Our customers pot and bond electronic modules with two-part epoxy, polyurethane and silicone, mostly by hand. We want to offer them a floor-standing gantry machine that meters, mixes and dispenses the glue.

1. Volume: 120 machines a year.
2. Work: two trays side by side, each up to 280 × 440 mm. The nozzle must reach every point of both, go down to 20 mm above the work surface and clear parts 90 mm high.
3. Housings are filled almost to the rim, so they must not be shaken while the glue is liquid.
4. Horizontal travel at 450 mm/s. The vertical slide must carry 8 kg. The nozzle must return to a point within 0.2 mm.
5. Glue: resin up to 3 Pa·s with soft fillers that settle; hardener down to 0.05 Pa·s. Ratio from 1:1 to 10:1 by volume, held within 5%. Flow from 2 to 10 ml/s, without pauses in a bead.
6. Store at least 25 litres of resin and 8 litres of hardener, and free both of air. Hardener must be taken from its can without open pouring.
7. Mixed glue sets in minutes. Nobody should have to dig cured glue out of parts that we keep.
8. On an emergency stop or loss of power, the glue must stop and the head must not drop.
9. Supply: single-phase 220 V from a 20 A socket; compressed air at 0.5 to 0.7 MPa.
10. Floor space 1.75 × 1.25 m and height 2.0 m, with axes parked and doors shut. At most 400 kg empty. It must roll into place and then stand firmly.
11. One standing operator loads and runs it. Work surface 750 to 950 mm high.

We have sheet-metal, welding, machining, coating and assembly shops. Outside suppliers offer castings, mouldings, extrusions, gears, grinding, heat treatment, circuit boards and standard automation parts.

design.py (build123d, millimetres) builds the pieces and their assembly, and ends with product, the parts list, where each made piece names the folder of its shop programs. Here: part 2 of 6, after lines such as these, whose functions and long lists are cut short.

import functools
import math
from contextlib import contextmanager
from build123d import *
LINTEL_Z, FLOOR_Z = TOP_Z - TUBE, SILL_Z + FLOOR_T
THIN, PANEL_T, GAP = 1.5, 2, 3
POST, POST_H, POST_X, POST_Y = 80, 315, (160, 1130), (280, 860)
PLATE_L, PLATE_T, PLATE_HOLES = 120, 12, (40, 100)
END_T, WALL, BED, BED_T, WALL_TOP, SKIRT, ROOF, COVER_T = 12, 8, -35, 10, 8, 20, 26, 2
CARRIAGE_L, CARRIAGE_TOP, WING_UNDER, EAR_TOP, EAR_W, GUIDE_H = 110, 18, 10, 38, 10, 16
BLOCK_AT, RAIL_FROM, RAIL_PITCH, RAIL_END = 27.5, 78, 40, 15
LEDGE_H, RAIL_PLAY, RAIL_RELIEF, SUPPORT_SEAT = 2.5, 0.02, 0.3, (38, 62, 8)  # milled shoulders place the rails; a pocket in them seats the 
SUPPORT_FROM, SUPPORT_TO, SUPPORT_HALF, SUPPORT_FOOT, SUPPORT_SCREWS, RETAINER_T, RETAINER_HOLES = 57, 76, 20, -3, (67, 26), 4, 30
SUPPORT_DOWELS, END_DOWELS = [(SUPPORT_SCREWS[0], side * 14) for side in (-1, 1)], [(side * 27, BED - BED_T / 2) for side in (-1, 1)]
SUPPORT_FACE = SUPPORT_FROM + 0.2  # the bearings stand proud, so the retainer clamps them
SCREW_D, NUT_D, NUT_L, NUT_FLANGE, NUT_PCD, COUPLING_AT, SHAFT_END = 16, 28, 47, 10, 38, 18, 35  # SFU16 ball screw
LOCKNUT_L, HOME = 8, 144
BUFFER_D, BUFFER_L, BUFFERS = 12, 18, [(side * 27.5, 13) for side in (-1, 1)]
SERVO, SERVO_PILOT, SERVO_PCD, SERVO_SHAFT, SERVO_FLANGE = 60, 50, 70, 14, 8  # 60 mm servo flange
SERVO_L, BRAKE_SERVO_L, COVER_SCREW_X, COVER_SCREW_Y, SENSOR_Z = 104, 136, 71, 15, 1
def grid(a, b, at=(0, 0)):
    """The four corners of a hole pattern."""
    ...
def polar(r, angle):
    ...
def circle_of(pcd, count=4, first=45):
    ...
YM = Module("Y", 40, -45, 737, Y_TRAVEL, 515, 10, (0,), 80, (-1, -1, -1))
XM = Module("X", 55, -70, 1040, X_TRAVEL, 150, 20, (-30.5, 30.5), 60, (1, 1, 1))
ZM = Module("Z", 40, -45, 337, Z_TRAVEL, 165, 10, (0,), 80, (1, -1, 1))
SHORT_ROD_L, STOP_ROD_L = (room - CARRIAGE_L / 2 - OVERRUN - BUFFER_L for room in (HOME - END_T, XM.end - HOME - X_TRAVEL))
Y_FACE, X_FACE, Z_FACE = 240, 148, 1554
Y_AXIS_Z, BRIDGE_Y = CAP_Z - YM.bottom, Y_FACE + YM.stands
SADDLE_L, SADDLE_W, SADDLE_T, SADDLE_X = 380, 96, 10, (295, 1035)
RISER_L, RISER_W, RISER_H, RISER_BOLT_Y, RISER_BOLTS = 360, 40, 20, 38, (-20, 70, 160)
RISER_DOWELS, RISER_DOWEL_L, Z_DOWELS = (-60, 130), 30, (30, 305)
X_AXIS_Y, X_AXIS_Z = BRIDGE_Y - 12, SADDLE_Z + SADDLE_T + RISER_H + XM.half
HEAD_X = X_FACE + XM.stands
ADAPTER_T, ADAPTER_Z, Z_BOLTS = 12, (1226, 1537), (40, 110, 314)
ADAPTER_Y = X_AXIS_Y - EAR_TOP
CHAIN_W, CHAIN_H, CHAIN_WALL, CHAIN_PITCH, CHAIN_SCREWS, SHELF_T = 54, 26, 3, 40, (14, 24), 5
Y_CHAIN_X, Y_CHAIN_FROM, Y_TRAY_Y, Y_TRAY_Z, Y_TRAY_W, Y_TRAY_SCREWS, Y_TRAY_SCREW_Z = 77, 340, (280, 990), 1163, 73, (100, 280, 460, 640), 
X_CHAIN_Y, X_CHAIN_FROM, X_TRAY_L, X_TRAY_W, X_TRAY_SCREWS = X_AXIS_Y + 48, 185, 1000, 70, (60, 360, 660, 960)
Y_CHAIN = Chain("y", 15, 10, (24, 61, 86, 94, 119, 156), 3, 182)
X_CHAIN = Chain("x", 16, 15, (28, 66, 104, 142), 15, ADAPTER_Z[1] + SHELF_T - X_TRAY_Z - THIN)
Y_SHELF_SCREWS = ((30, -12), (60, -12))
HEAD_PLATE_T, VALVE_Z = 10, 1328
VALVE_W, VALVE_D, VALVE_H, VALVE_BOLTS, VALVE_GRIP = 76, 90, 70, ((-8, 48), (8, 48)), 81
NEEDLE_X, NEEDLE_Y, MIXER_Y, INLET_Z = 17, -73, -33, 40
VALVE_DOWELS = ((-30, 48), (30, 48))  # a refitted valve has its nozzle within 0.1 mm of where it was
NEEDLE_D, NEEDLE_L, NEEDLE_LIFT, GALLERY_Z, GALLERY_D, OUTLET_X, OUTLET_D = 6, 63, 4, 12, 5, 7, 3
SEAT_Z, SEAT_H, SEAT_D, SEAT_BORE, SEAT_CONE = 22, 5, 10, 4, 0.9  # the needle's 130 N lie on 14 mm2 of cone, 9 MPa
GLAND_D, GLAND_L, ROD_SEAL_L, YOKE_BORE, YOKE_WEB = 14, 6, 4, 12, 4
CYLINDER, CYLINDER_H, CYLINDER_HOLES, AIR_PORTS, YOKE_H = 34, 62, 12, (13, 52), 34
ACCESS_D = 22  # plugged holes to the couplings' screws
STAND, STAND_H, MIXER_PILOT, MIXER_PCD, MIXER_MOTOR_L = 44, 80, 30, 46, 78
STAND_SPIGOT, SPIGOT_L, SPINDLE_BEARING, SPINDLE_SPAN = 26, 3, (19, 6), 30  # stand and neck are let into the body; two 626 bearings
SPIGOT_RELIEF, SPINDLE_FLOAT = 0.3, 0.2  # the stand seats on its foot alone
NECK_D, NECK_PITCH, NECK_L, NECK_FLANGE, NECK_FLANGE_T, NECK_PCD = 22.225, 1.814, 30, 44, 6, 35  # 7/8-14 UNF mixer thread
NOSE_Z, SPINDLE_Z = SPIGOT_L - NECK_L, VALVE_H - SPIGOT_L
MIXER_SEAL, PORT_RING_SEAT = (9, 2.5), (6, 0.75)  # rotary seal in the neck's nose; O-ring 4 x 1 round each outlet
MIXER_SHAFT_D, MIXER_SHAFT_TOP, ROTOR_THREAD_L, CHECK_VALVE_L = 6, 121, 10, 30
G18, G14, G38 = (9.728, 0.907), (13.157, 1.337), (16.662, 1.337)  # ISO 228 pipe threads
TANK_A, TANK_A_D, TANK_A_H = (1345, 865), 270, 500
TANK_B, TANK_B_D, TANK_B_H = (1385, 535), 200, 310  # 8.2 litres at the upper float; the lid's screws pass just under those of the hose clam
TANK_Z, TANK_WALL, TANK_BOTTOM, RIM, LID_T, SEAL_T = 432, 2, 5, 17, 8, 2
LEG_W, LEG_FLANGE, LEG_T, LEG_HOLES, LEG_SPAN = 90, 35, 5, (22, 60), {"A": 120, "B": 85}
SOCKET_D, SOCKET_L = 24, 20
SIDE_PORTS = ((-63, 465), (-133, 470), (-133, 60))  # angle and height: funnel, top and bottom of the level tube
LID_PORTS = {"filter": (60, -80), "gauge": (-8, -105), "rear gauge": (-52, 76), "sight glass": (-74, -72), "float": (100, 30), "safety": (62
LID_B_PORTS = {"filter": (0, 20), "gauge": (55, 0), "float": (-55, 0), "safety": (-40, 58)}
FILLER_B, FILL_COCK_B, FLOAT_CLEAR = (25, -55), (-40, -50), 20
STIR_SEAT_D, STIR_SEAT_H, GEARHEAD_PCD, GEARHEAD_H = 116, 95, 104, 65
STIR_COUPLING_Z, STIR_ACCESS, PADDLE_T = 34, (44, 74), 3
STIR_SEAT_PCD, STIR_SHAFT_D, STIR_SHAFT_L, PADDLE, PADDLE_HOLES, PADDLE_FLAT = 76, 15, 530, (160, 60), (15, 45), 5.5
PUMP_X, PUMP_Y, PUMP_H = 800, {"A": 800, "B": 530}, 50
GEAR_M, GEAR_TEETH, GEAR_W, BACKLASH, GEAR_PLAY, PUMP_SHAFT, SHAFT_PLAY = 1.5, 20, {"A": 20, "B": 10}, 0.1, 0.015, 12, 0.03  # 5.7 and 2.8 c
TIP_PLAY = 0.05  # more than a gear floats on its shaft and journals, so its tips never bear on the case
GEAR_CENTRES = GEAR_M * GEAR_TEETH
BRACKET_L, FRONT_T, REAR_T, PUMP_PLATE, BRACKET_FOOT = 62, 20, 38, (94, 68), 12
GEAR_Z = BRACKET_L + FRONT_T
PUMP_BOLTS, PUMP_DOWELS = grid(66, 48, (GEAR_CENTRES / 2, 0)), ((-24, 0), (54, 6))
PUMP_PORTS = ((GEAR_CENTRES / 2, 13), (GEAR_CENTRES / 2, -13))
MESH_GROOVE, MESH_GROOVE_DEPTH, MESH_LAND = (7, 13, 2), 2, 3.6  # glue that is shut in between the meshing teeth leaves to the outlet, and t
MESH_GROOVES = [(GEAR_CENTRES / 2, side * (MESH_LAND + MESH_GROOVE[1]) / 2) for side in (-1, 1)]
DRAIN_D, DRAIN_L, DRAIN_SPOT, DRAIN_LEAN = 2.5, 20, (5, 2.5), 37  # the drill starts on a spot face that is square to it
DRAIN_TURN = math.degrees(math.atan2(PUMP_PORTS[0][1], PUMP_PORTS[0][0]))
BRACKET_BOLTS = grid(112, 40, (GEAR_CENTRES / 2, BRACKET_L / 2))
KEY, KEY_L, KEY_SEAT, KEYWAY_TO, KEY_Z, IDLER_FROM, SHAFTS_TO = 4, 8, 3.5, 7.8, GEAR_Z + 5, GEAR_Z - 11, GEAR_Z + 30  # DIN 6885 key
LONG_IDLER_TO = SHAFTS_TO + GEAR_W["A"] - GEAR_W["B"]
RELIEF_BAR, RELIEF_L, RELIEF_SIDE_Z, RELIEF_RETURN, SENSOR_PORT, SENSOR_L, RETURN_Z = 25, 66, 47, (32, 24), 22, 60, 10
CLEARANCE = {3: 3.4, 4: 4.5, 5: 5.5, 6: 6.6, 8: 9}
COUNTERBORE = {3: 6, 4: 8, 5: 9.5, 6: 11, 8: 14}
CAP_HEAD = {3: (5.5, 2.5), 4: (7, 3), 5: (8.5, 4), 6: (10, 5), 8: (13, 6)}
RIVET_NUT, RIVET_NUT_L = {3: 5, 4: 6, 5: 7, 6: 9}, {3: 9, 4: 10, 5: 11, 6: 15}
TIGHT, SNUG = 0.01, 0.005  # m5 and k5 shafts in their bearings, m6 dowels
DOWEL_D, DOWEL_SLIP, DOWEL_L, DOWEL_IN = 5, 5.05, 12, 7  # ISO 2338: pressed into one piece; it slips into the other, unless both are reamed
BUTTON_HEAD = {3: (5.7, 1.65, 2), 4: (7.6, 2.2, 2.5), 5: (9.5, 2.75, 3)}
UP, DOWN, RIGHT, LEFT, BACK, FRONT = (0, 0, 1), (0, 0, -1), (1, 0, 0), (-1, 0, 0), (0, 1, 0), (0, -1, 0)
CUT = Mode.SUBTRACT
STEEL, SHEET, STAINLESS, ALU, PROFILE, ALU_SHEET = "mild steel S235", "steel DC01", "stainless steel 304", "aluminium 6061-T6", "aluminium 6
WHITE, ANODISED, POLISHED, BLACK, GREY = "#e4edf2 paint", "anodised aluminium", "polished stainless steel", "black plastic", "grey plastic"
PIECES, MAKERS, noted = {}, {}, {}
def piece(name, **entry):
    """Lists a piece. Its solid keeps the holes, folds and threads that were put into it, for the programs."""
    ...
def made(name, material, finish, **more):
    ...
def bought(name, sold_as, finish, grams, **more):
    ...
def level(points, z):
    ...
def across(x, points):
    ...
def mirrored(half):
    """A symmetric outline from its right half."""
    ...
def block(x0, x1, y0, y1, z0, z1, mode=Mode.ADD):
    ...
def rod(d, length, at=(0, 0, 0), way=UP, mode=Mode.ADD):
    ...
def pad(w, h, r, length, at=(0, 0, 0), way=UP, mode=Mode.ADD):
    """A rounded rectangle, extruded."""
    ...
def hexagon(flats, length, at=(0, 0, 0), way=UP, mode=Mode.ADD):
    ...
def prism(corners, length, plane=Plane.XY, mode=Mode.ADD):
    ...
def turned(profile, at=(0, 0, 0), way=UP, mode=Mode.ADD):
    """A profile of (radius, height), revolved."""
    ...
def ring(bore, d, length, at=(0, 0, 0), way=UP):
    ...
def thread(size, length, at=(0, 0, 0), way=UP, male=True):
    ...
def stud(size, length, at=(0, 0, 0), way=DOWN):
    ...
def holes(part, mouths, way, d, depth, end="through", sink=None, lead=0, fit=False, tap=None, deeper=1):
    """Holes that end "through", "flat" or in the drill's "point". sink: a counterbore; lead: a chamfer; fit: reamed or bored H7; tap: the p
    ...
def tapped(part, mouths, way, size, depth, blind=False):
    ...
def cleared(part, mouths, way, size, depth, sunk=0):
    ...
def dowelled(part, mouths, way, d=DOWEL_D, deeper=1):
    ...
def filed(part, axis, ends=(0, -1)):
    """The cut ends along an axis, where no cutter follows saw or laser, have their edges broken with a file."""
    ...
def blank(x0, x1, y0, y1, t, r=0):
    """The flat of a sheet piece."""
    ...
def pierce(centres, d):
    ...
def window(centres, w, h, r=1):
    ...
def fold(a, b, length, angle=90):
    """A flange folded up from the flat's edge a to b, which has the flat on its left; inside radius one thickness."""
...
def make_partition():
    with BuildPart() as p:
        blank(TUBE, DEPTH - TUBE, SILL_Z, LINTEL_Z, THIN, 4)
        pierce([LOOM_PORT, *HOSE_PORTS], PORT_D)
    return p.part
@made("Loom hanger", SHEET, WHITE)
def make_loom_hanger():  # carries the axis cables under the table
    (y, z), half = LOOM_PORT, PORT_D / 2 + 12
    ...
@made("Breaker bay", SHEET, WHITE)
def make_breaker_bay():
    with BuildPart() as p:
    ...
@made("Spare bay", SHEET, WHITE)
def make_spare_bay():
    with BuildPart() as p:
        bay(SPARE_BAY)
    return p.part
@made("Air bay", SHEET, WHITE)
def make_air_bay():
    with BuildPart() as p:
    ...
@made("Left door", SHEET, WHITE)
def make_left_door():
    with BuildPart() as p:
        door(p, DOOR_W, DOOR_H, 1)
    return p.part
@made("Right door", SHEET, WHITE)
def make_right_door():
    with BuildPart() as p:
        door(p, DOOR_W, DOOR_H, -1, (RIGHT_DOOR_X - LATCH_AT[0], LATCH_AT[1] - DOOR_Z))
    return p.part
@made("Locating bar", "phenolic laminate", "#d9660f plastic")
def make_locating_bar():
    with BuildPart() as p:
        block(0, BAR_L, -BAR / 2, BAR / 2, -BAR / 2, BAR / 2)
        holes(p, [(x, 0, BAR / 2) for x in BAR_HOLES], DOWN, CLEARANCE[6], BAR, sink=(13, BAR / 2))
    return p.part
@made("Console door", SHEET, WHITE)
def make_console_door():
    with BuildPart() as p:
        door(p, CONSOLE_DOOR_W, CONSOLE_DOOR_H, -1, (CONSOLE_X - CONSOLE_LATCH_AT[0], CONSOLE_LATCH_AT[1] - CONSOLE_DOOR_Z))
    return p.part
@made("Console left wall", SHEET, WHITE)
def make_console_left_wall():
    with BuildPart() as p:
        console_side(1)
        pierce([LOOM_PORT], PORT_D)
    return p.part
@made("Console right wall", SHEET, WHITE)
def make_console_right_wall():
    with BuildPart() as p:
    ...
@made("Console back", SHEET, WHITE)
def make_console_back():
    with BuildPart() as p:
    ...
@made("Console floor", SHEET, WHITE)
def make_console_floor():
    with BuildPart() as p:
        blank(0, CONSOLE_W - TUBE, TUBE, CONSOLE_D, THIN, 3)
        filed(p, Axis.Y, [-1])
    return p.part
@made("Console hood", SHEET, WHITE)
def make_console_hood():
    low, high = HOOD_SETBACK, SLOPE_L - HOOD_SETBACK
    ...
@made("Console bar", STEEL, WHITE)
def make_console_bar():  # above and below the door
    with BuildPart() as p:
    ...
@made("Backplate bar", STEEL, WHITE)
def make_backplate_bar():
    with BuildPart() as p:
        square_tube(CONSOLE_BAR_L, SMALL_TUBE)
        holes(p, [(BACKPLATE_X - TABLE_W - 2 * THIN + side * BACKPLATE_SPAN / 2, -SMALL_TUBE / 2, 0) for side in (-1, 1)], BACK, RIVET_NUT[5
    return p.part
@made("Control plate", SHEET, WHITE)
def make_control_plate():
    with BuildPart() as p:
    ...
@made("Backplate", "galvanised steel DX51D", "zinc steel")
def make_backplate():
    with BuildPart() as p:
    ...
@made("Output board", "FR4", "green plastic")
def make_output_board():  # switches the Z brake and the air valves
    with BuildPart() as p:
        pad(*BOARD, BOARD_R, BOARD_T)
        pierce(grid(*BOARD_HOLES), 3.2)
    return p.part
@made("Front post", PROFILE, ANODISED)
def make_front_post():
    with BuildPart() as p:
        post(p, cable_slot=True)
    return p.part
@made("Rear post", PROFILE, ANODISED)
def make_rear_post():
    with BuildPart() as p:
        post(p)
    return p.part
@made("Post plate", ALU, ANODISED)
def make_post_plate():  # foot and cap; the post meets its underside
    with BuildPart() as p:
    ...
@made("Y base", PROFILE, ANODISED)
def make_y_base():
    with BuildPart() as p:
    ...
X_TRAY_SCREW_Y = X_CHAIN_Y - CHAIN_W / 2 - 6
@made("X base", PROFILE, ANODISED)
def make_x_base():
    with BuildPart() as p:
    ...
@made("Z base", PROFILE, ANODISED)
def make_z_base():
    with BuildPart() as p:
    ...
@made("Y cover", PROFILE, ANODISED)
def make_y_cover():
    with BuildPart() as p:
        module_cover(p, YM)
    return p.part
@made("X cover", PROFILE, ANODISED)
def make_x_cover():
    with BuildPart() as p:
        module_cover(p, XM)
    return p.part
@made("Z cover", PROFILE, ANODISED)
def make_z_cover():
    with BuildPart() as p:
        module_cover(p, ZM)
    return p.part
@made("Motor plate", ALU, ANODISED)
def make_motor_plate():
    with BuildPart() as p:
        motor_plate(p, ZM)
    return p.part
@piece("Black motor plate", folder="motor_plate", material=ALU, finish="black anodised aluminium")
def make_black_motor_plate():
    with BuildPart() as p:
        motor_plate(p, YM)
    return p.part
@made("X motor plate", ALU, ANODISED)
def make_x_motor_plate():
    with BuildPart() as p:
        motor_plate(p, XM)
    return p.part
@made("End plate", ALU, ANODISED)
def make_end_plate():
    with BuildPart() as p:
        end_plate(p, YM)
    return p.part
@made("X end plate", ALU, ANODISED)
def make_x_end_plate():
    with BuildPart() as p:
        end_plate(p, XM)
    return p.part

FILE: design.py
@made("Bearing housing", ALU, ANODISED)
def make_bearing_housing():  # a pair of 7001 takes the screw's thrust
    foot = SUPPORT_SEAT[1] / 2 - 0.5
    with BuildPart() as p:
        prism(mirrored([(foot, BED), (foot, SUPPORT_FOOT), (SUPPORT_HALF, SUPPORT_FOOT), (SUPPORT_HALF, ROOF)]), SUPPORT_TO - SUPPORT_FACE, Plane.YZ.offset(SUPPORT_FACE))
        holes(p, [(SUPPORT_FACE, 0, 0)], RIGHT, 23, SUPPORT_TO - SUPPORT_FACE)
        holes(p, [(SUPPORT_FACE, 0, 0)], RIGHT, 28, SUPPORT_FROM + 16 - SUPPORT_FACE, "flat", fit=True, lead=0.5)
        tapped(p, across(SUPPORT_FACE, grid(RETAINER_HOLES, RETAINER_HOLES)), RIGHT, 3, 7, blind=True)
        dowelled(p, level(SUPPORT_DOWELS, BED), UP)
        cleared(p, [(SUPPORT_SCREWS[0], side * SUPPORT_SCREWS[1], BED) for side in (-1, 1)], UP, 5, SUPPORT_FOOT - BED)
        tapped(p, [(COVER_SCREW_X, side * COVER_SCREW_Y, ROOF) for side in (-1, 1)], DOWN, 3, 7, blind=True)
    return p.part


@made("Bearing retainer", STAINLESS, "stainless steel")
def make_bearing_retainer():
    with BuildPart() as p:
        blank(-20, 20, -20, 20, RETAINER_T, 3)
        pierce([(0, 0)], 23)
        cleared(p, level(grid(RETAINER_HOLES, RETAINER_HOLES), RETAINER_T), DOWN, 3, RETAINER_T)
    return p.part


def block_screw_seat(m):
    return BED + GUIDE_H + m.block_screw - m.rail_thread


def carriage(part, m):
    """Its wings pass out under the cover, and the ears carry the next axis."""
    body, ear, under = m.half - WALL - 1, m.half - 1, BED + GUIDE_H
    prism(mirrored([(body, under), (body, WING_UNDER), (ear + EAR_W, WING_UNDER), (ear + EAR_W, EAR_TOP), (ear, EAR_TOP), (ear, CARRIAGE_TOP)]), CARRIAGE_L, Plane.YZ.offset(-CARRIAGE_L / 2))
    holes(part, [(CARRIAGE_L / 2, 0, 0)], LEFT, SCREW_D + 4, CARRIAGE_L)
    holes(part, [(CARRIAGE_L / 2, 0, 0)], LEFT, NUT_D, NUT_L + 1, "flat", fit=True, lead=0.5)
    tapped(part, across(CARRIAGE_L / 2, circle_of(NUT_PCD)), LEFT, 5, 7.5, blind=True)
    cleared(part, level(m.block_screws, under), UP, m.rail_thread, CARRIAGE_TOP - under)
    holes(part, level(m.block_screws, CARRIAGE_TOP), DOWN, COUNTERBORE[m.rail_thread], CARRIAGE_TOP - block_screw_seat(m), "flat")
    tapped(part, level(m.ear_screws, EAR_TOP), DOWN, 5, 14, blind=True)
    dowelled(part, level(m.ear_dowels, EAR_TOP), DOWN)


@made("Slider", ALU, ANODISED)
def make_slider():
    with BuildPart() as p:
        carriage(p, YM)
    return p.part


@made("X slider", ALU, ANODISED)
def make_x_slider():
    with BuildPart() as p:
        carriage(p, XM)
    return p.part


def stop_rod(part, length):
    rod(BUFFER_D, length)
    stud(4, 9)
    turned([(1.5, 0), (2, 0), (2, -1.5), (1.5, -1.5)], mode=CUT)
    tapped(part, [(0, 0, length)], DOWN, 4, 8, blind=True)


@made("Stop rod", "stainless steel 303", "stainless steel")
def make_stop_rod():  # ends the X travel before the head meets the right module
    with BuildPart() as p:
        stop_rod(p, STOP_ROD_L)
    return p.part


@made("Short stop rod", "stainless steel 303", "stainless steel")
def make_short_stop_rod():  # carries a buffer from the motor plate past the bearing housing
    with BuildPart() as p:
        stop_rod(p, SHORT_ROD_L)
    return p.part


# ================= Bridge =================

def saddle(part, side):
    hand = (1, -1)[side]
    pad(SADDLE_L, SADDLE_W, 2, SADDLE_T)
    cleared(part, [(POST_X[side] - SADDLE_X[side] + u, s, SADDLE_T) for s, u in YM.ear_screws], DOWN, 5, SADDLE_T, sunk=5.5)
    cleared(part, [(hand * x, RISER_BOLT_Y, SADDLE_T) for x in RISER_BOLTS], DOWN, 6, SADDLE_T)
    dowelled(part, [(POST_X[side] - SADDLE_X[side] + u, s, 0) for s, u in YM.ear_dowels], UP, DOWEL_SLIP)
    holes(part, [(hand * x, RISER_BOLT_Y, SADDLE_T) for x in RISER_DOWELS], DOWN, DOWEL_D, SADDLE_T, fit=True)


@made("Left saddle", ALU, ANODISED)
def make_left_saddle():
    with BuildPart() as p:
        saddle(p, 0)
    return p.part


@made("Right saddle", ALU, ANODISED)
def make_right_saddle():
    with BuildPart() as p:
        saddle(p, 1)
    return p.part


@made("Riser", ALU, ANODISED)
def make_riser():
    with BuildPart() as p:
        pad(RISER_L, RISER_W, 2, RISER_H, (0, (SADDLE_W - RISER_W) / 2, -RISER_H / 2))
        cleared(p, [(x, RISER_BOLT_Y, RISER_H / 2) for x in RISER_BOLTS], DOWN, 6, RISER_H)
        holes(p, [(x, RISER_BOLT_Y, RISER_H / 2) for x in RISER_DOWELS], DOWN, DOWEL_D, RISER_H, fit=True)
    return p.part


Z_BOLT_PLACES = [(side * PLATE_HOLES[0] / 2, Z_FACE - s - X_AXIS_Z) for s in Z_BOLTS for side in (-1, 1)]
Z_DOWEL_PLACES = [(0, Z_FACE - s - X_AXIS_Z) for s in Z_DOWELS]


@made("Z adapter", ALU, ANODISED)
def make_z_adapter():
    low, high = (z - X_AXIS_Z for z in ADAPTER_Z)
    with BuildPart() as p:
        block(-ZM.half, ZM.half, low, high, 0, ADAPTER_T)
        cleared(p, level(XM.ear_screws, ADAPTER_T), DOWN, 5, ADAPTER_T, sunk=6)
        cleared(p, level(Z_BOLT_PLACES, 0), UP, 6, ADAPTER_T, sunk=5)
        holes(p, level(XM.ear_dowels + Z_DOWEL_PLACES, ADAPTER_T), DOWN, DOWEL_D, ADAPTER_T, fit=True)
        tapped(p, [(x, high, ADAPTER_T / 2) for x in (-30, 30)], FRONT, 4, 10, blind=True)
    return p.part


def chain_feet(chain, end):
    """The two screws of a chain's end bracket: along the run, across it."""
    return [(chain.pins[end][0] + CHAIN_SCREWS[0], side * CHAIN_SCREWS[1] / 2) for side in (-1, 1)]


@made("Y chain tray", SHEET, WHITE)
def make_y_chain_tray():  # from the side of the left module
    with BuildPart() as p:
        blank(-Y_TRAY_W, -2 * PANEL_T, *Y_TRAY_Y, PANEL_T)
        pierce([(Y_CHAIN_X - POST_X[0] + YM.half + u, Y_CHAIN_FROM + s) for s, u in chain_feet(Y_CHAIN, 0)], RIVET_NUT[3])
        fold((-2 * PANEL_T, Y_TRAY_Y[0]), (-2 * PANEL_T, Y_TRAY_Y[1]), 28)
        fold((-Y_TRAY_W, Y_TRAY_Y[1]), (-Y_TRAY_W, Y_TRAY_Y[0]), 7)
        filed(p, Axis.Y)
        holes(p, [(0, Y_FACE + s, Y_AXIS_Z + Y_TRAY_SCREW_Z - Y_TRAY_Z) for s in Y_TRAY_SCREWS], LEFT, 5, PANEL_T)
    return p.part


@made("X chain tray", SHEET, WHITE)
def make_x_chain_tray():  # from the motor's face and the chain's middle
    back = CHAIN_W / 2 + 1
    with BuildPart() as p:
        blank(END_T, END_T + X_TRAY_L, back - X_TRAY_W, back, THIN)
        fold((END_T + X_TRAY_L, back), (END_T, back), 9)
        pierce([(x, X_TRAY_SCREW_Y - X_CHAIN_Y) for x in X_TRAY_SCREWS], 5)
        pierce([(X_CHAIN_FROM - X_FACE + s, u) for s, u in chain_feet(X_CHAIN, 0)], 4)
    return p.part


BRIDGE_BACK, Y_SHELF_Z = X_AXIS_Y - XM.bottom, Y_TRAY_Z + PANEL_T + Y_CHAIN.rise


@made("Y chain shelf", STEEL, WHITE)
def make_y_chain_shelf():  # drawn upside down, from the bridge's back at the motor's face
    with BuildPart() as p:
        blank(-75, X_FACE - Y_CHAIN_X + CHAIN_W / 2, 2 * SHELF_T, 45, SHELF_T)
        fold((-75, 2 * SHELF_T), (-15, 2 * SHELF_T), 26)
        holes(p, [(-x, 0, Y_SHELF_Z - X_AXIS_Z - u) for x, u in Y_SHELF_SCREWS], BACK, 5, SHELF_T)
        tapped(p, [(X_FACE - Y_CHAIN_X + u, Y_CHAIN_FROM + s - BRIDGE_BACK, 0) for s, u in chain_feet(Y_CHAIN, -1)], UP, 3, SHELF_T)
    return p.part


AIR_VALVE_AT = (-32, 28)


@made("X chain shelf", ALU_SHEET, ANODISED)
def make_x_chain_shelf():  # from the top back edge of the Z adapter
    with BuildPart() as p:
        blank(-66, 40, 1 - ADAPTER_T, X_CHAIN_Y - ADAPTER_Y + CHAIN_W / 2 + 3, SHELF_T, 3)
        window([(20, X_CHAIN_Y - ADAPTER_Y + 10)], 92, CHAIN_W + 26, 3)
        cleared(p, [(x, -ADAPTER_T / 2, SHELF_T) for x in (-30, 30)], DOWN, 4, SHELF_T)
        tapped(p, [(X_CHAIN_FROM + s - HEAD_X, X_CHAIN_Y - ADAPTER_Y + u, SHELF_T) for s, u in chain_feet(X_CHAIN, -1)], DOWN, 3, SHELF_T)
        tapped(p, [(AIR_VALVE_AT[0] + x, AIR_VALVE_AT[1], SHELF_T) for x in (-18, 18)], DOWN, 3, SHELF_T)
    return p.part


# ================= Mixing valve =================

NEEDLES = [(side * NEEDLE_X, NEEDLE_Y) for side in (-1, 1)]
YOKE_SCREWS = [(x + k * CYLINDER_HOLES, y + k * CYLINDER_HOLES) for x, y in NEEDLES for k in (-1, 1)]
CYLINDER_SCREWS = [(x + k * CYLINDER_HOLES, y - k * CYLINDER_HOLES) for x, y in NEEDLES for k in (-1, 1)]
OUTLETS = [(side * OUTLET_X, 0) for side in (-1, 1)]
VALVE_DROP = Z_FACE - ZM.stands - VALVE_Z


@made("Head plate", ALU, ANODISED)
def make_head_plate():
    with BuildPart() as p:
        pad(2 * (ZM.half - 1 + EAR_W), CARRIAGE_L, 2, HEAD_PLATE_T)
        cleared(p, [(u, s, HEAD_PLATE_T) for s, u in ZM.ear_screws], DOWN, 5, HEAD_PLATE_T)
        tapped(p, [(x, z - VALVE_DROP, HEAD_PLATE_T) for x, z in VALVE_BOLTS], DOWN, 5, HEAD_PLATE_T)
        dowelled(p, [(u, s, 0) for s, u in ZM.ear_dowels], UP, DOWEL_SLIP)
        holes(p, [(x, z - VALVE_DROP, HEAD_PLATE_T) for x, z in VALVE_DOWELS], DOWN, DOWEL_D, HEAD_PLATE_T, fit=True)
    return p.part


@made("Valve body", ALU, ANODISED)
def make_valve_body():
    """Resin and hardener each pass an inlet, a seat and two galleries, and stay apart down to the neck."""
    half = VALVE_W / 2
    with BuildPart() as p:
        pad(VALVE_W, VALVE_D, 2, VALVE_H, (0, -VALVE_D / 2, 0))
        holes(p, level(NEEDLES, VALVE_H), DOWN, GLAND_D, GLAND_L + ROD_SEAL_L, "flat", fit=True, lead=0.5)  # rod seals and guides
        holes(p, level(NEEDLES, VALVE_H), DOWN, SEAT_D + 0.3, VALVE_H - SEAT_Z - SEAT_H - 1, "point")  # the seats pass the inlets untouched
        holes(p, level(NEEDLES, VALVE_H), DOWN, SEAT_D, VALVE_H - SEAT_Z, "flat", fit=True)
        holes(p, level(NEEDLES, VALVE_H), DOWN, GALLERY_D, VALVE_H - GALLERY_Z, "point")
        holes(p, [(0, MIXER_Y, VALVE_H)], DOWN, STAND_SPIGOT, SPIGOT_L, "flat", fit=True, lead=0.5)
        holes(p, [(0, MIXER_Y, VALVE_H)], DOWN, MIXER_SHAFT_D + 1.5, VALVE_H - 2 * GALLERY_Z, "point", sink=(14, SPIGOT_L + 1))
        holes(p, [(0, MIXER_Y, 0)], UP, NECK_FLANGE, SPIGOT_L, "flat", fit=True, lead=0.5)
        holes(p, [(0, MIXER_Y, 0)], UP, MIXER_SHAFT_D + 0.4, 2 * GALLERY_Z)
        holes(p, [(x, -VALVE_D, GALLERY_Z) for x, _ in NEEDLES], BACK, GALLERY_D, VALVE_D + MIXER_Y, "point")
        tapped(p, [(x, -VALVE_D, GALLERY_Z) for x, _ in NEEDLES], BACK, 6, 8)
        for side, plug in ((-1, 6), (1, G18)):
            holes(p, [(side * half, NEEDLE_Y, INLET_Z)], (-side, 0, 0), 7, half - NEEDLE_X, "point")
            tapped(p, [(side * half, NEEDLE_Y, INLET_Z)], (-side, 0, 0), G14, 10, blind=True)
            holes(p, [(side * half, MIXER_Y, GALLERY_Z)], (-side, 0, 0), GALLERY_D, half - OUTLET_X + 1, "point")
            tapped(p, [(side * half, MIXER_Y, GALLERY_Z)], (-side, 0, 0), plug, 9, blind=side > 0)
        holes(p, [(x, MIXER_Y, 0) for x, _ in OUTLETS], UP, OUTLET_D, GALLERY_Z, "point", sink=(PORT_RING_SEAT[0], SPIGOT_L + PORT_RING_SEAT[1]))
        cleared(p, [(x, -VALVE_D, z) for x, z in VALVE_BOLTS], BACK, 5, VALVE_D / 2 + 1, sunk=VALVE_D - VALVE_GRIP)
        cleared(p, [(x, 0, z) for x, z in VALVE_BOLTS], FRONT, 5, VALVE_D / 2)
        tapped(p, level(YOKE_SCREWS + [(x, MIXER_Y + y) for x, y in circle_of(MIXER_PCD, 2, 135)], VALVE_H), DOWN, 4, 9, blind=True)
        tapped(p, [(x, MIXER_Y + y, 0) for x, y in NECK_SCREWS], UP, 3, SPIGOT_L + 7, blind=True)
        dowelled(p, [(x, 0, z) for x, z in VALVE_DOWELS], FRONT)
    return p.part


NECK_SCREWS = circle_of(NECK_PCD, 2, 60) + circle_of(NECK_PCD, 2, 120)


@made("Valve yoke", ALU, ANODISED)
def make_valve_yoke():  # its windows show a leak before it reaches the cylinders
    with BuildPart() as p:
        pad(2 * NEEDLE_X + CYLINDER + 2, CYLINDER + 1, 2, YOKE_H, (0, NEEDLE_Y, 0))
        for x, y in NEEDLES:
            pad(16, YOKE_H - 10, 4.5, CYLINDER + 2, (x, y - CYLINDER / 2 - 1, YOKE_H / 2 - 1), BACK, CUT)
        holes(p, level(NEEDLES, YOKE_H), DOWN, YOKE_BORE, YOKE_H, fit=True, lead=0.5)  # centre it on the needle guides, and the cylinders on it
        cleared(p, level(YOKE_SCREWS, YOKE_H), DOWN, 4, YOKE_H, sunk=5)
        tapped(p, level(CYLINDER_SCREWS, YOKE_H), DOWN, 4, 10, blind=True)
    return p.part


NEEDLE_R, SEAT_R, NECK_R, NECK_RELIEF = NEEDLE_D / 2, SEAT_D / 2 + 0.045, NECK_D / 2, NECK_FLANGE_T + 4
NEEDLE = [(0, 0), (1, 0), (NEEDLE_R, NEEDLE_R - 1), (NEEDLE_R, NEEDLE_L), (1.5, NEEDLE_L), (1.5, NEEDLE_L + 1.5), (2, NEEDLE_L + 1.5), (2, NEEDLE_L + 6.5), (1.5, NEEDLE_L + 7), (0, NEEDLE_L + 7)]
SEAT = [(SEAT_BORE / 2, 0), (SEAT_R - 0.4, 0), (SEAT_R, 0.4), (SEAT_R, SEAT_H), (SEAT_BORE / 2 + SEAT_CONE, SEAT_H), (SEAT_BORE / 2, SEAT_H - SEAT_CONE)]
GUIDE_BORE, GUIDE_R, GUIDE_NOSE_R, GUIDE_L = NEEDLE_D + 0.1, GLAND_D / 2 + 0.03, YOKE_BORE / 2 - 0.025, GLAND_L + YOKE_WEB
GUIDE = [(GUIDE_BORE / 2, 0), (GUIDE_R, 0), (GUIDE_R, GLAND_L), (GUIDE_NOSE_R, GLAND_L), (GUIDE_NOSE_R, GUIDE_L - 0.5), (GUIDE_NOSE_R - 0.5, GUIDE_L), (GUIDE_BORE / 2, GUIDE_L)]
FLANGE_R = NECK_FLANGE / 2 - 0.015
NECK = [(0, 0), (FLANGE_R, 0), (FLANGE_R, NECK_FLANGE_T), (NECK_R - 1.3, NECK_FLANGE_T), (NECK_R - 1.3, NECK_RELIEF), (NECK_R, NECK_RELIEF), (NECK_R, NECK_L - 1.2), (NECK_R - 1.2, NECK_L), (0, NECK_L)]


@made("Valve needle", "stainless steel 303", "stainless steel")
def make_valve_needle():
    with BuildPart() as p:
        turned(NEEDLE)
        thread(4, 5.5, (0, 0, NEEDLE_L + 1.5))
    return p.part


@made("Valve seat", "acetal (POM)", "white plastic")
def make_valve_seat():  # a worn one is drawn out by an M5 screw run into its bore
    with BuildPart() as p:
        turned(SEAT)
    return p.part


@made("Needle guide", "acetal (POM)", "white plastic")
def make_needle_guide():  # also backs the rod seal
    with BuildPart() as p:
        turned(GUIDE)
    return p.part


@made("Mixer stand", ALU, ANODISED)
def make_mixer_stand():
    """Both of the spindle's bearings lie in its one bore, between its shoulder and the valve body."""
    with BuildPart() as p:
        pad(STAND, STAND, 2, STAND_H)
        rod(STAND_SPIGOT - 0.03, SPIGOT_L - SPIGOT_RELIEF, way=DOWN)
        holes(p, [(0, 0, STAND_H)], DOWN, 16, STAND_H + SPIGOT_L, sink=(24, 42))
        holes(p, [(0, 0, SPIGOT_RELIEF - SPIGOT_L)], UP, SPINDLE_BEARING[0], SPINDLE_SPAN + SPINDLE_BEARING[1] + SPINDLE_FLOAT - SPIGOT_RELIEF, "flat", fit=True, lead=0.5)
        holes(p, [(0, 0, STAND_H)], DOWN, MIXER_PILOT, 4, "flat", fit=True, lead=0.5)
        holes(p, [(-STAND / 2, 0, 53)], RIGHT, ACCESS_D, STAND)
        cleared(p, level(circle_of(MIXER_PCD, 2, 135), 0), UP, 4, 40)
        holes(p, level(circle_of(MIXER_PCD, 2, 135), STAND_H), DOWN, COUNTERBORE[4], STAND_H - 28, "flat")
        tapped(p, level(circle_of(MIXER_PCD, 2), STAND_H), DOWN, 4, 10, blind=True)
    return p.part


SPACER_BORE, SPACER_D, SPACER_L = 16, SPINDLE_BEARING[0] - 0.1, SPINDLE_SPAN - SPINDLE_BEARING[1]


@made("Bearing spacer", ALU, "aluminium")
def make_bearing_spacer():  # between the spindle's outer rings
    with BuildPart() as p:
        ring(SPACER_BORE, SPACER_D, SPACER_L)
    return p.part


@made("Mixer neck", "stainless steel 303", "stainless steel")
def make_mixer_neck():
    """The shaft is sealed in its nose, so the components meet only in the throw-away tube."""
    with BuildPart() as p:
        turned(NECK)
        thread((NECK_D, NECK_PITCH), NECK_L - NECK_RELIEF, (0, 0, NECK_RELIEF))
        holes(p, [(0, 0, NECK_L)], DOWN, MIXER_SHAFT_D + 0.3, NECK_L)
        holes(p, [(0, 0, NECK_L)], DOWN, *MIXER_SEAL, "flat", fit=True, lead=0.2)
        holes(p, [(0, 0, 0)], UP, MIXER_SHAFT_D + 1, NECK_L - 2 * MIXER_SEAL[1], "point")
        holes(p, [(0, FLANGE_R, NECK_FLANGE_T - 2)], FRONT, 2, FLANGE_R - MIXER_SHAFT_D / 2)  # a worn seal weeps here, far below the bearings
        holes(p, level(OUTLETS, 0), UP, OUTLET_D, NECK_L)
        cleared(p, level(NECK_SCREWS, 0), UP, 3, NECK_FLANGE_T)
    return p.part


SEAL_R, SPINDLE_R, HUB_Z = MIXER_SHAFT_D / 2 - 0.01, (MIXER_SHAFT_D + SNUG) / 2, NOSE_Z - 1
STUB_Z, COLLAR_R, COLLAR_Z = HUB_Z - 1, 4, (SPINDLE_Z + SPINDLE_BEARING[1], SPINDLE_Z + SPINDLE_SPAN)
MIXER_STUB = [(1.9, STUB_Z - ROTOR_THREAD_L), (2.5, STUB_Z - ROTOR_THREAD_L + 0.6), (2.5, STUB_Z - 2), (1.9, STUB_Z - 2), (1.9, STUB_Z), (2.5, STUB_Z)]
MIXER_STEM = [(SEAL_R, HUB_Z), (SEAL_R, SPINDLE_Z - 1), (SPINDLE_R, SPINDLE_Z), (SPINDLE_R, COLLAR_Z[0])]
MIXER_TAIL = [(SPINDLE_R, COLLAR_Z[1]), (SPINDLE_R, MIXER_SHAFT_TOP - 0.5), (SPINDLE_R - 0.5, MIXER_SHAFT_TOP)]


@made("Mixer shaft", "stainless steel 303", "stainless steel")
def make_mixer_shaft():  # the throw-away rotor screws on by hand, up to the cone that also leads the seal in; running tightens it
    with BuildPart() as p:
        turned([(0, MIXER_STUB[0][1]), *MIXER_STUB, *MIXER_STEM, *[(COLLAR_R, z) for z in COLLAR_Z], *MIXER_TAIL, (0, MIXER_SHAFT_TOP)])
        thread(5, ROTOR_THREAD_L - 2, (0, 0, MIXER_STUB[0][1]))
    return p.part


# ================= Tanks =================

# Flat gaskets are drawn at their free thickness; their screws squeeze them by a fifth

def lid_screws(d):
    return circle_of(d + RIM + 1, 8, 22.5)


@made("Tank A shell", STAINLESS, POLISHED)
def make_tank_a_shell():  # 28 litres of resin
    with BuildPart() as p:
        ring(TANK_A_D - 2 * TANK_WALL, TANK_A_D, TANK_A_H)
        for angle, z in SIDE_PORTS:
            holes(p, [(*polar(TANK_A_D / 2, angle), z)], (*polar(-1, angle), 0), SOCKET_D + 0.2, 2 * TANK_WALL)
    return p.part


@made("Tank B shell", STAINLESS, POLISHED)
def make_tank_b_shell():  # 9 litres of hardener
    with BuildPart() as p:
        ring(TANK_B_D - 2 * TANK_WALL, TANK_B_D, TANK_B_H)
    return p.part


@made("Tank A bottom", STAINLESS, POLISHED)
def make_tank_a_bottom():
    with BuildPart() as p:
        ring(SOCKET_D + 0.3, TANK_A_D + 8, TANK_BOTTOM)
    return p.part


@made("Tank B bottom", STAINLESS, POLISHED)
def make_tank_b_bottom():
    with BuildPart() as p:
        ring(SOCKET_D + 0.3, TANK_B_D + 8, TANK_BOTTOM)
    return p.part


def tank_rim(part, d):
    ring(d - 12, d + 2 * RIM, LID_T)
    tapped(part, level(lid_screws(d), LID_T), DOWN, 6, LID_T)


@made("Tank A rim", STAINLESS, POLISHED)
def make_tank_a_rim():
    with BuildPart() as p:
        tank_rim(p, TANK_A_D)
    return p.part


@made("Tank B rim", STAINLESS, POLISHED)
def make_tank_b_rim():
    with BuildPart() as p:
        tank_rim(p, TANK_B_D)
    return p.part


@made("Tank A gasket", "silicone", "white rubber")
def make_tank_a_gasket():
    with BuildPart() as p:
        ring(TANK_A_D - 12, TANK_A_D + 2 * RIM, SEAL_T)
        pierce(lid_screws(TANK_A_D), 7)
    return p.part


@made("Tank B gasket", "silicone", "white rubber")
def make_tank_b_gasket():
    with BuildPart() as p:
        ring(TANK_B_D - 12, TANK_B_D + 2 * RIM, SEAL_T)
        pierce(lid_screws(TANK_B_D), 7)
    return p.part


@made("Tank A lid", STAINLESS, POLISHED)
def make_tank_a_lid():
    with BuildPart() as p:
        ring(STIR_SHAFT_D + 3, TANK_A_D + 2 * RIM, LID_T)
        cleared(p, level(lid_screws(TANK_A_D) + circle_of(STIR_SEAT_PCD), LID_T), DOWN, 6, LID_T)
        tapped(p, level(LID_PORTS.values(), LID_T), DOWN, G14, LID_T)
    return p.part


@made("Tank B lid", STAINLESS, POLISHED)
def make_tank_b_lid():
    with BuildPart() as p:
        rod(TANK_B_D + 2 * RIM, LID_T)
        cleared(p, level(lid_screws(TANK_B_D), LID_T), DOWN, 6, LID_T)
        tapped(p, level(LID_B_PORTS.values(), LID_T), DOWN, G14, LID_T)
        tapped(p, level([FILLER_B, FILL_COCK_B], LID_T), DOWN, G38, LID_T)
    return p.part


@made("Tank socket", STAINLESS, "stainless steel")
def make_tank_socket():
    with BuildPart() as p:
        rod(SOCKET_D, SOCKET_L)
        tapped(p, [(0, 0, SOCKET_L)], DOWN, G38, SOCKET_L)
    return p.part


LEG_H = TANK_Z - TANK_BOTTOM - FLOOR_Z


@made("Tank leg", STAINLESS, "stainless steel")
def make_tank_leg():
    with BuildPart() as p:
        blank(-LEG_W / 2, LEG_W / 2, 2 * LEG_T, LEG_H, LEG_T)
        fold((-LEG_W / 2, 2 * LEG_T), (LEG_W / 2, 2 * LEG_T), LEG_FLANGE - 2 * LEG_T)
        holes(p, [(side * LEG_HOLES[1] / 2, 0, LEG_HOLES[0]) for side in (-1, 1)], BACK, 7.5, LEG_T)
    return p.part


@made("Drip tray", STAINLESS, "stainless steel")
def make_drip_tray():
    with BuildPart() as p:
        pan(88, 500, 20)
    return p.part


STIR_SEAL, STIR_WEB_D, STIR_BEARING, STIR_ROOM = (26, 7), 24, (32, 9, 17), 50  # two lip seals and their shoulder; 6002 bearing and its height; room for the coupling
STIR_CLIP, STIR_CLIP_Z = (33.2, 0.8), STIR_BEARING[2] + STIR_BEARING[1]  # groove of a light retaining ring for a 32 mm bore
STIR_FLOOR = STIR_CLIP_Z + 5
STIR_SEAL_BORE = [(STIR_SEAL[0] / 2 + 0.4, 0), (STIR_SEAL[0] / 2, 1), (STIR_SEAL[0] / 2, 2 * STIR_SEAL[1]), (STIR_WEB_D / 2, 2 * STIR_SEAL[1])]
STIR_BEARING_BORE = [(STIR_ROOM / 2, STIR_SEAT_H), (STIR_ROOM / 2, STIR_FLOOR), (STIR_BEARING[0] / 2 + 0.5, STIR_FLOOR), (STIR_BEARING[0] / 2, STIR_FLOOR - 0.5),
                     (STIR_BEARING[0] / 2, STIR_BEARING[2]), (STIR_WEB_D / 2, STIR_BEARING[2])]
STIR_SHAFT_R = (STIR_SHAFT_D + SNUG) / 2
STIR_LEAD_IN = [(STIR_SHAFT_R, STIR_SHAFT_L - 4), (STIR_SHAFT_R - 1.2, STIR_SHAFT_L)]  # DIN 3760, for the seals' lips


@made("Stirrer seat", ALU, ANODISED)
def make_stirrer_seat():
    with BuildPart() as p:
        turned([*STIR_SEAL_BORE[::-1], (STIR_SEAT_D / 2, 0), (STIR_SEAT_D / 2, STIR_SEAT_H), *STIR_BEARING_BORE])
        rod(*STIR_CLIP, (0, 0, STIR_CLIP_Z), mode=CUT)
        holes(p, [(0, STIR_SEAT_D / 2, z) for z in STIR_ACCESS], FRONT, ACCESS_D, STIR_SEAT_D / 2 - 15)
        tapped(p, level(circle_of(GEARHEAD_PCD), STIR_SEAT_H), DOWN, 6, 17, blind=True)
        tapped(p, level(circle_of(STIR_SEAT_PCD), 0), UP, 6, 14, blind=True)
    return p.part


@made("Stirrer gasket", "silicone", "white rubber")
def make_stirrer_gasket():  # seals round the shaft's hole and each screw
    with BuildPart() as p:
        ring(STIR_SEAL[0] - 2, STIR_SEAT_D, SEAL_T)
        pierce(circle_of(STIR_SEAT_PCD), 7)
    return p.part


@made("Stirrer shaft", STAINLESS, "stainless steel")
def make_stirrer_shaft():
    with BuildPart() as p:
        turned([(0, 0), (STIR_SHAFT_R, 0), *STIR_LEAD_IN, (0, STIR_SHAFT_L)], way=RIGHT)
        block(0, PADDLE[1] + 1, -8, 8, PADDLE_FLAT, 8, CUT)
        tapped(p, [(x, 0, PADDLE_FLAT) for x in PADDLE_HOLES], DOWN, 5, PADDLE_FLAT + STIR_SHAFT_D / 2)
    return p.part


@made("Stirrer paddle", STAINLESS, "stainless steel")
def make_stirrer_paddle():
    with BuildPart() as p:
        blank(0, PADDLE[1], -PADDLE[0] / 2, PADDLE[0] / 2, PADDLE_T, 8)
        window([(PADDLE[1] / 2, y) for y in (-45, 45)], 30, 44, 8)
        pierce([(x, 0) for x in PADDLE_HOLES], CLEARANCE[5])
    return p.part


# ================= Gear pumps =================

GEAR_AXES = [(0, 0), (GEAR_CENTRES, 0)]

RETURN_PORT = (GEAR_CENTRES / 2, PUMP_PLATE[1] / 2, RETURN_Z)


def pump_plate(t):
    """Plates and case seal on their ground faces, which also set the gears' side play."""
    pad(*PUMP_PLATE, 8, t, (GEAR_CENTRES / 2, 0, 0))


@made("Pump bracket", ALU, ANODISED)
def make_pump_bracket():
    half, foot = PUMP_PLATE[0] / 2, BRACKET_FOOT - PUMP_H
    with BuildPart() as p:
        prism([(x + GEAR_CENTRES / 2, y) for x, y in mirrored([(half + 18, -PUMP_H), (half + 18, foot), (half, foot), (half, PUMP_PLATE[1] / 2)])], BRACKET_L)
        holes(p, [(0, 0, 0)], UP, 20, BRACKET_L, sink=(36, BRACKET_L - 8))  # its end wall keeps the shaft seal in
        holes(p, [(0, 0, 0)], UP, SERVO_PILOT, 4, "flat", fit=True, lead=0.5)
        tapped(p, level(circle_of(SERVO_PCD), 0), UP, 5, 10, blind=True)
        tapped(p, level(PUMP_BOLTS, BRACKET_L), DOWN, 6, 14, blind=True)
        holes(p, level(PUMP_DOWELS, BRACKET_L), DOWN, DOWEL_SLIP, 6, "point", fit=True)
        holes(p, [(0, PUMP_PLATE[1] / 2, COUPLING_AT + 15)], FRONT, ACCESS_D, PUMP_PLATE[1] / 2 - 10)
        cleared(p, [(x, -PUMP_H, z) for x, z in BRACKET_BOLTS], BACK, 6, BRACKET_FOOT)
    return p.part


@made("Pump front plate", "cast iron", "cast iron")
def make_pump_front_plate():
    with BuildPart() as p:
        pump_plate(FRONT_T)
        holes(p, [(0, 0, FRONT_T)], DOWN, PUMP_SHAFT, FRONT_T, fit=True, lead=0.5)
        holes(p, [(GEAR_CENTRES, 0, FRONT_T)], DOWN, PUMP_SHAFT, GEAR_Z - IDLER_FROM + 1, "point", fit=True, lead=0.5)
        holes(p, [(0, 0, 0)], UP, 22, 5, "flat", fit=True, lead=0.5)
        holes(p, level(PUMP_DOWELS, FRONT_T), DOWN, 5, FRONT_T, fit=True)
        cleared(p, level(PUMP_BOLTS, FRONT_T), DOWN, 6, FRONT_T)
        # A drain leads from the inlet to the lip seal, which so bears only the tank's feed pressure.
        mouth, outward = (*PUMP_PORTS[0], FRONT_T), Vector(UP).rotate(Axis.Y, DRAIN_LEAN).rotate(Axis.Z, DRAIN_TURN)
        holes(p, [mouth], -outward, DRAIN_D, DRAIN_L, sink=DRAIN_SPOT)
        rod(*DRAIN_SPOT, mouth, outward, CUT)
    return p.part


@made("Pump rear plate", "cast iron", "cast iron")
def make_pump_rear_plate():
    with BuildPart() as p:
        pump_plate(REAR_T)
        holes(p, level(GEAR_AXES, 0), UP, PUMP_SHAFT, SHAFTS_TO - GEAR_Z - GEAR_W["B"] + 1, "point", fit=True, lead=0.5)
        holes(p, level(PUMP_DOWELS, 0), UP, 5, 16, "point", fit=True)
        holes(p, level(PUMP_PORTS, 0), UP, 8, REAR_T)
        for at in level(MESH_GROOVES, 0):
            pad(*MESH_GROOVE, MESH_GROOVE_DEPTH, at, mode=CUT)
        cleared(p, level(PUMP_BOLTS, 0), UP, 6, REAR_T)
        tapped(p, level(PUMP_PORTS, REAR_T), DOWN, G14, 11, blind=True)
        holes(p, [RETURN_PORT], FRONT, 6, PUMP_PLATE[1] / 2 - PUMP_PORTS[0][1], "point")  # the relief valve spills into the inlet
        tapped(p, [RETURN_PORT], FRONT, G14, 10, blind=True)
    return p.part


def gear_case(part, width):
    pump_plate(width)
    pad(11, 36, 5, width, (GEAR_CENTRES / 2, 0, 0), mode=CUT)
    holes(part, level(GEAR_AXES, width), DOWN, GEAR_M * (GEAR_TEETH + 2) + 2 * TIP_PLAY, width, fit=True)
    holes(part, level(PUMP_DOWELS, width), DOWN, 5, width, fit=True)
    cleared(part, level(PUMP_BOLTS, width), DOWN, 6, width)


@made("Pump A case", "cast iron", "cast iron")
def make_pump_a_case():
    with BuildPart() as p:
        gear_case(p, GEAR_W["A"])
    return p.part


@made("Pump B case", "cast iron", "cast iron")
def make_pump_b_case():
    with BuildPart() as p:
        gear_case(p, GEAR_W["B"])
    return p.part


def pump_gear(width):
    pitch_r = GEAR_M * GEAR_TEETH / 2
    base_r, root_r, tip_r, step = pitch_r * math.cos(math.radians(20)), pitch_r - 1.25 * GEAR_M, pitch_r + GEAR_M, 360 / GEAR_TEETH
    involute = lambda r: math.tan(math.acos(base_r / r)) - math.acos(base_r / r)
    half = lambda r: math.degrees((math.pi * GEAR_M - 2 * BACKLASH) / (4 * pitch_r) + involute(pitch_r) - involute(r))
    radii = [base_r + (tip_r - base_r) * k / 4 for k in range(5)]
    with BuildSketch() as outline:
        with BuildLine():
            for tooth in range(GEAR_TEETH):
                at = tooth * step
                for side in (-1, 1):
                    Line(polar(root_r, at + side * (half(base_r) + 1)), polar(base_r, at + side * half(base_r)))
                    Spline(*[polar(r, at + side * half(r)) for r in radii])
                ThreePointArc(*[polar(tip_r, at + k * half(tip_r)) for k in (-1, 0, 1)])
                ThreePointArc(*[polar(root_r, at + a) for a in (half(base_r) + 1, step / 2, step - half(base_r) - 1)])
        make_face()
        Circle(PUMP_SHAFT / 2, mode=CUT)
        Rectangle(KEYWAY_TO, KEY, align=(Align.MIN, Align.CENTER), mode=CUT)
    extrude(outline.sketch, width - 2 * GEAR_PLAY, dir=UP)


@made("Pump A gear", "stainless steel 420", "stainless steel")
def make_pump_a_gear():
    with BuildPart() as p:
        pump_gear(GEAR_W["A"])
    return p.part


@made("Pump B gear", "stainless steel 420", "stainless steel")
def make_pump_b_gear():
    with BuildPart() as p:
        pump_gear(GEAR_W["B"])
    return p.part


JOURNAL_R = (PUMP_SHAFT - SHAFT_PLAY) / 2
DRIVE_SHAFT = [(4.5, SHAFT_END), (5, SHAFT_END + 0.5), (5, 50), (JOURNAL_R, 52), (JOURNAL_R, SHAFTS_TO - 0.5), (JOURNAL_R - 0.5, SHAFTS_TO)]
IDLER_SHAFT = [(JOURNAL_R - 0.5, IDLER_FROM), (JOURNAL_R, IDLER_FROM + 0.5), *DRIVE_SHAFT[-2:]]
LONG_IDLER_SHAFT = [*IDLER_SHAFT[:2], (JOURNAL_R, LONG_IDLER_TO - 0.5), (JOURNAL_R - 0.5, LONG_IDLER_TO)]


def pump_shaft(profile):
    turned([(0, profile[0][1]), *profile, (0, profile[-1][1])])
    with BuildSketch(Plane((KEY_SEAT, 0, KEY_Z), x_dir=UP, z_dir=RIGHT)) as seat:
        SlotOverall(KEY_L, KEY)
    extrude(seat.sketch, KEY, dir=RIGHT, mode=CUT)


@made("Pump drive shaft", "alloy steel 42CrMo4", "steel")
def make_pump_drive_shaft():
    with BuildPart() as p:
        pump_shaft(DRIVE_SHAFT)
    return p.part


@made("Pump idler shaft", "alloy steel 42CrMo4", "steel")
def make_pump_idler_shaft():
    with BuildPart() as p:
        pump_shaft(IDLER_SHAFT)
    return p.part


@made("Long idler shaft", "alloy steel 42CrMo4", "steel")
def make_long_idler_shaft():  # for pump A's wider gears: like pump B's, it ends 1 mm short of the floor of each bore
    with BuildPart() as p:
        pump_shaft(LONG_IDLER_SHAFT)
    return p.part


# ================= Bought parts =================


def screw(kind, size, length, locked):
    """ISO 4762 cap screws and ISO 7380 button screws, listed as they are used."""
    name = f"{kind} screw M{size}x{length}" + " with thread lock" * locked
    if name not in PIECES:

        @piece(name, bought=f"{'ISO4762' if kind == 'Cap' else 'ISO7380'} M{size}x{length}")
        def make_screw():
            r, shank = size / 2, [(0, -length), (size / 2 - 0.4, -length), (size / 2, 0.4 - length)]
            d, h, key = (CAP_HEAD[size][0], size, CAP_HEAD[size][1]) if kind == "Cap" else BUTTON_HEAD[size]
            crown = [(d / 2, 0.9 * h), (0.45 * d, h)] if kind == "Cap" else [(d / 2, 0.15 * h), (0.42 * d, 0.55 * h), (0.24 * d, h)]
            with BuildPart() as p:
                turned([*shank, (r, 0), (d / 2, 0), *crown, (0, h)])
                hexagon(key, 0.55 * h, (0, 0, h), DOWN, CUT)
            return p.part

    return name


def bearing(size, sold_as, bore, race, d, width, grams):
    """A ball bearing's two rings."""
    for which, inside, outside, share in (("inner", bore, race, 0.3), ("outer", race + 0.6, d, 0.7)):

        @bought(f"Bearing {size} {which} ring", sold_as, "steel", round(grams * share))
        def make_ring(inside=inside, outside=outside):
            with BuildPart() as p:
                ring(inside, outside, width)
            return p.part


bearing(7001, "angular contact ball bearing 7001 12x28x8", 12, 17.1, 28, 8, 22)
bearing(6000, "BEARING 6000", 10, 15.1, 26, 8, 19)
bearing(6002, "BEARING 6002", 15, 20.4, 32, 9, 30)
bearing(626, "BEARING 626", 6, 10.2, 19, 6, 8)


def bores(points, way, d, depth):
    for at in points:
        rod(d, depth, at, way, CUT)


# ---- Axis parts ----

SERVO_400 = "AC servo motor 60 mm 220 V 400 W 1.27 N m 3000 rpm with 17-bit encoder"
SERVO_BRAKED = SERVO_400 + " and 24 V spring brake 1.3 N m"


def servo(length):
    """Its face at x = 0, its plugs toward +y."""
    half = SERVO / 2
    prism(mirrored([(half - 3, -half), (half, 3 - half), (half, half - 3), (half - 3, half)]), length - 26, Plane.YZ.offset(26 - length))
    for y, z in grid(SERVO, SERVO):
        pad(22, 22, 5, length, (-SERVO_FLANGE, y, z), LEFT, CUT)
    prism(mirrored([(14, 1 - half), (half - 1, -14), (half - 1, 14), (14, half - 1)]), 26, Plane.YZ.offset(-length))
    rod(SERVO_PILOT - 0.02, 3, way=RIGHT)
    block(4 - length, 22 - length, half - 2, half + 11, -11, 11)
    block(30 - length, 52 - length, half - 2, half + 13, -13, 13)
    bores(across(0, circle_of(SERVO_PCD)), LEFT, CLEARANCE[5], SERVO_FLANGE)
    for at in across(-length, grid(36, 36)):  # the encoder cap's screws
        rod(6, 2, at, RIGHT, CUT)
        ring(2, 5, 2, at, RIGHT)
    rod(SERVO_SHAFT + 0.1, 43, (3, 0, 0), LEFT, CUT)


def servo_shaft():
    turned([(0, -40), (SERVO_SHAFT / 2, -40), (SERVO_SHAFT / 2, 29.5), (SERVO_SHAFT / 2 - 0.5, 30), (0, 30)], way=RIGHT)


@bought("Servo motor", SERVO_400, BLACK, 1210)
def make_servo_motor():
    with BuildPart() as p:
        servo(SERVO_L)
    return p.part


@bought("Servo rotor", SERVO_400, "steel", 90)
def make_servo_rotor():
    with BuildPart() as p:
        servo_shaft()
    return p.part


@bought("Z servo motor", SERVO_BRAKED, BLACK, 1640)
def make_z_servo_motor():
    with BuildPart() as p:
        servo(BRAKE_SERVO_L)
    return p.part


@bought("Z servo rotor", SERVO_BRAKED, "steel", 90)
def make_z_servo_rotor():
    with BuildPart() as p:
        servo_shaft()
    return p.part


def coupling(d, length, first, second):
    middle = length / 2
    turned([(first / 2, 0), (d / 2, 0), (d / 2, middle - 3), (d / 2 - 1, middle - 3), (d / 2 - 1, middle + 3), (d / 2, middle + 3), (d / 2, length), (second / 2, length), (second / 2, middle)]
           + [(first / 2, middle)] * (first != second))


@bought("Coupling", "clamp jaw coupling D30 L30, bores 14 and 10, 12.5 N m", "aluminium", 48)
def make_coupling():
    with BuildPart() as p:
        coupling(30, 30, SERVO_SHAFT, 10)
    return p.part


def rail_section(m, play=0):
    half, top = m.rail_half + play, (10 if m.twin else 9.5) + play
    return mirrored([(half, 0), (half, 5.5), (half - 1.2, 6.7), (half, 7.9), (half, top)])


def axis_parts(m):
    """The ball screw with its nut, and the profile rail, of one module."""
    sold_as = f"rolled ball screw SFU16{m.lead} C7, 16 mm, lead {m.lead} mm, {m.end + 8 - SHAFT_END} long, machined ends, with nut"

    @bought(f"{m.axis} ball screw", sold_as, "steel", round(1.4 * (m.end - SHAFT_END)))
    def make_ball_screw():
        nut, seat, r = SUPPORT_FROM - LOCKNUT_L, SUPPORT_FROM + 16, SCREW_D / 2
        with BuildPart() as p:
            turned([(0, SHAFT_END), (5, SHAFT_END), (5, nut), (6, nut), (6, seat), (r, seat), (r, m.end), (5 + TIGHT / 2, m.end), (5 + TIGHT / 2, m.end + 8), (0, m.end + 8)], way=RIGHT)
            thread((12, 1), LOCKNUT_L + 2, (nut, 0, 0), RIGHT)
        return p.part

    @bought(f"{m.axis} ball nut", sold_as, "steel", 220)
    def make_ball_nut():
        with BuildPart() as p:
            rod(48, NUT_FLANGE, way=RIGHT)
            block(0, NUT_FLANGE, -24, 24, -20, 20, Mode.INTERSECT)
            rod(NUT_D - 0.03, NUT_L, way=LEFT)
            rod(SCREW_D + 0.1, NUT_L + NUT_FLANGE, (NUT_FLANGE, 0, 0), LEFT, CUT)
            bores(across(0, circle_of(NUT_PCD) + circle_of(NUT_PCD, 2, 0)), RIGHT, CLEARANCE[5], NUT_FLANGE)
        return p.part

    length = m.end - 2 - RAIL_FROM

    @bought(f"{m.axis} rail", f"profile rail {'MGN15' if m.twin else 'MGW15'}, {length} long", "steel", round(length * (1.06 if m.twin else 2.86)))
    def make_rail():
        spots = [(x, y) for x in m.stations for y in m.rows]
        with BuildPart() as p:
            prism(rail_section(m), length, Plane.YZ.offset(RAIL_FROM))
            with Locations(*level(spots, 10)):
                CounterBoreHole(CLEARANCE[m.rail_thread] / 2, COUNTERBORE[m.rail_thread] / 2, 5)
        return p.part


for module in (YM, XM, ZM):
    axis_parts(module)


def guide_block(part, m, length, width):
    block(-length / 2, length / 2, -width / 2, width / 2, 4, GUIDE_H - 0.5)
    block(7 - length / 2, length / 2 - 7, -width / 2, width / 2, 4, GUIDE_H)
    prism(rail_section(m, 0.03), length, Plane.YZ.offset(-length / 2), CUT)
    tapped(part, level(grid(*m.block_holes), GUIDE_H), DOWN, m.rail_thread, m.rail_thread + 1.2)


@bought("Wide guide block", "linear guide carriage block MGW15C with wipers", "steel", 140)
def make_wide_guide_block():
    with BuildPart() as p:
        guide_block(p, YM, 54.8, 60)
    return p.part


@bought("Guide block", "linear guide carriage block MGN15C with wipers", "steel", 59)
def make_guide_block():
    with BuildPart() as p:
        guide_block(p, XM, 42.1, 32)
    return p.part


@bought("Locknut", "bearing locknut RN12 M12x1", "blackened steel", 12)
def make_locknut():
    with BuildPart() as p:
        rod(17, 3)
        pad(17, 17, 4, LOCKNUT_L - 3, (0, 0, 3))
        tapped(p, [(0, 0, 0)], UP, (12, 1), LOCKNUT_L)
    return p.part


@bought("Long buffer", f"urethane bumper {BUFFER_D} x {BUFFER_L}, 90 Shore A, with M4 stud", "black rubber", 4)
def make_long_buffer():
    r = BUFFER_D / 2
    with BuildPart() as p:
        turned([(0, 0), (r, 0), (r, BUFFER_L - 1), (r - 1, BUFFER_L), (0, BUFFER_L)])
        stud(4, 6)
    return p.part


@bought("Limit sensor", "photoelectric home and limit sensor, reflective, 24 V NPN, with plug", BLACK, 6)
def make_limit_sensor():
    with BuildPart() as p:
        pad(25, 11, 1.5, 8)
        bores([(-7, 0, 0), (7, 0, 0)], UP, CLEARANCE[3], 8)
    return p.part


DRAG_CHAIN = "closed cable drag chain 20 x 46, pitch 40, with pivoting end brackets"
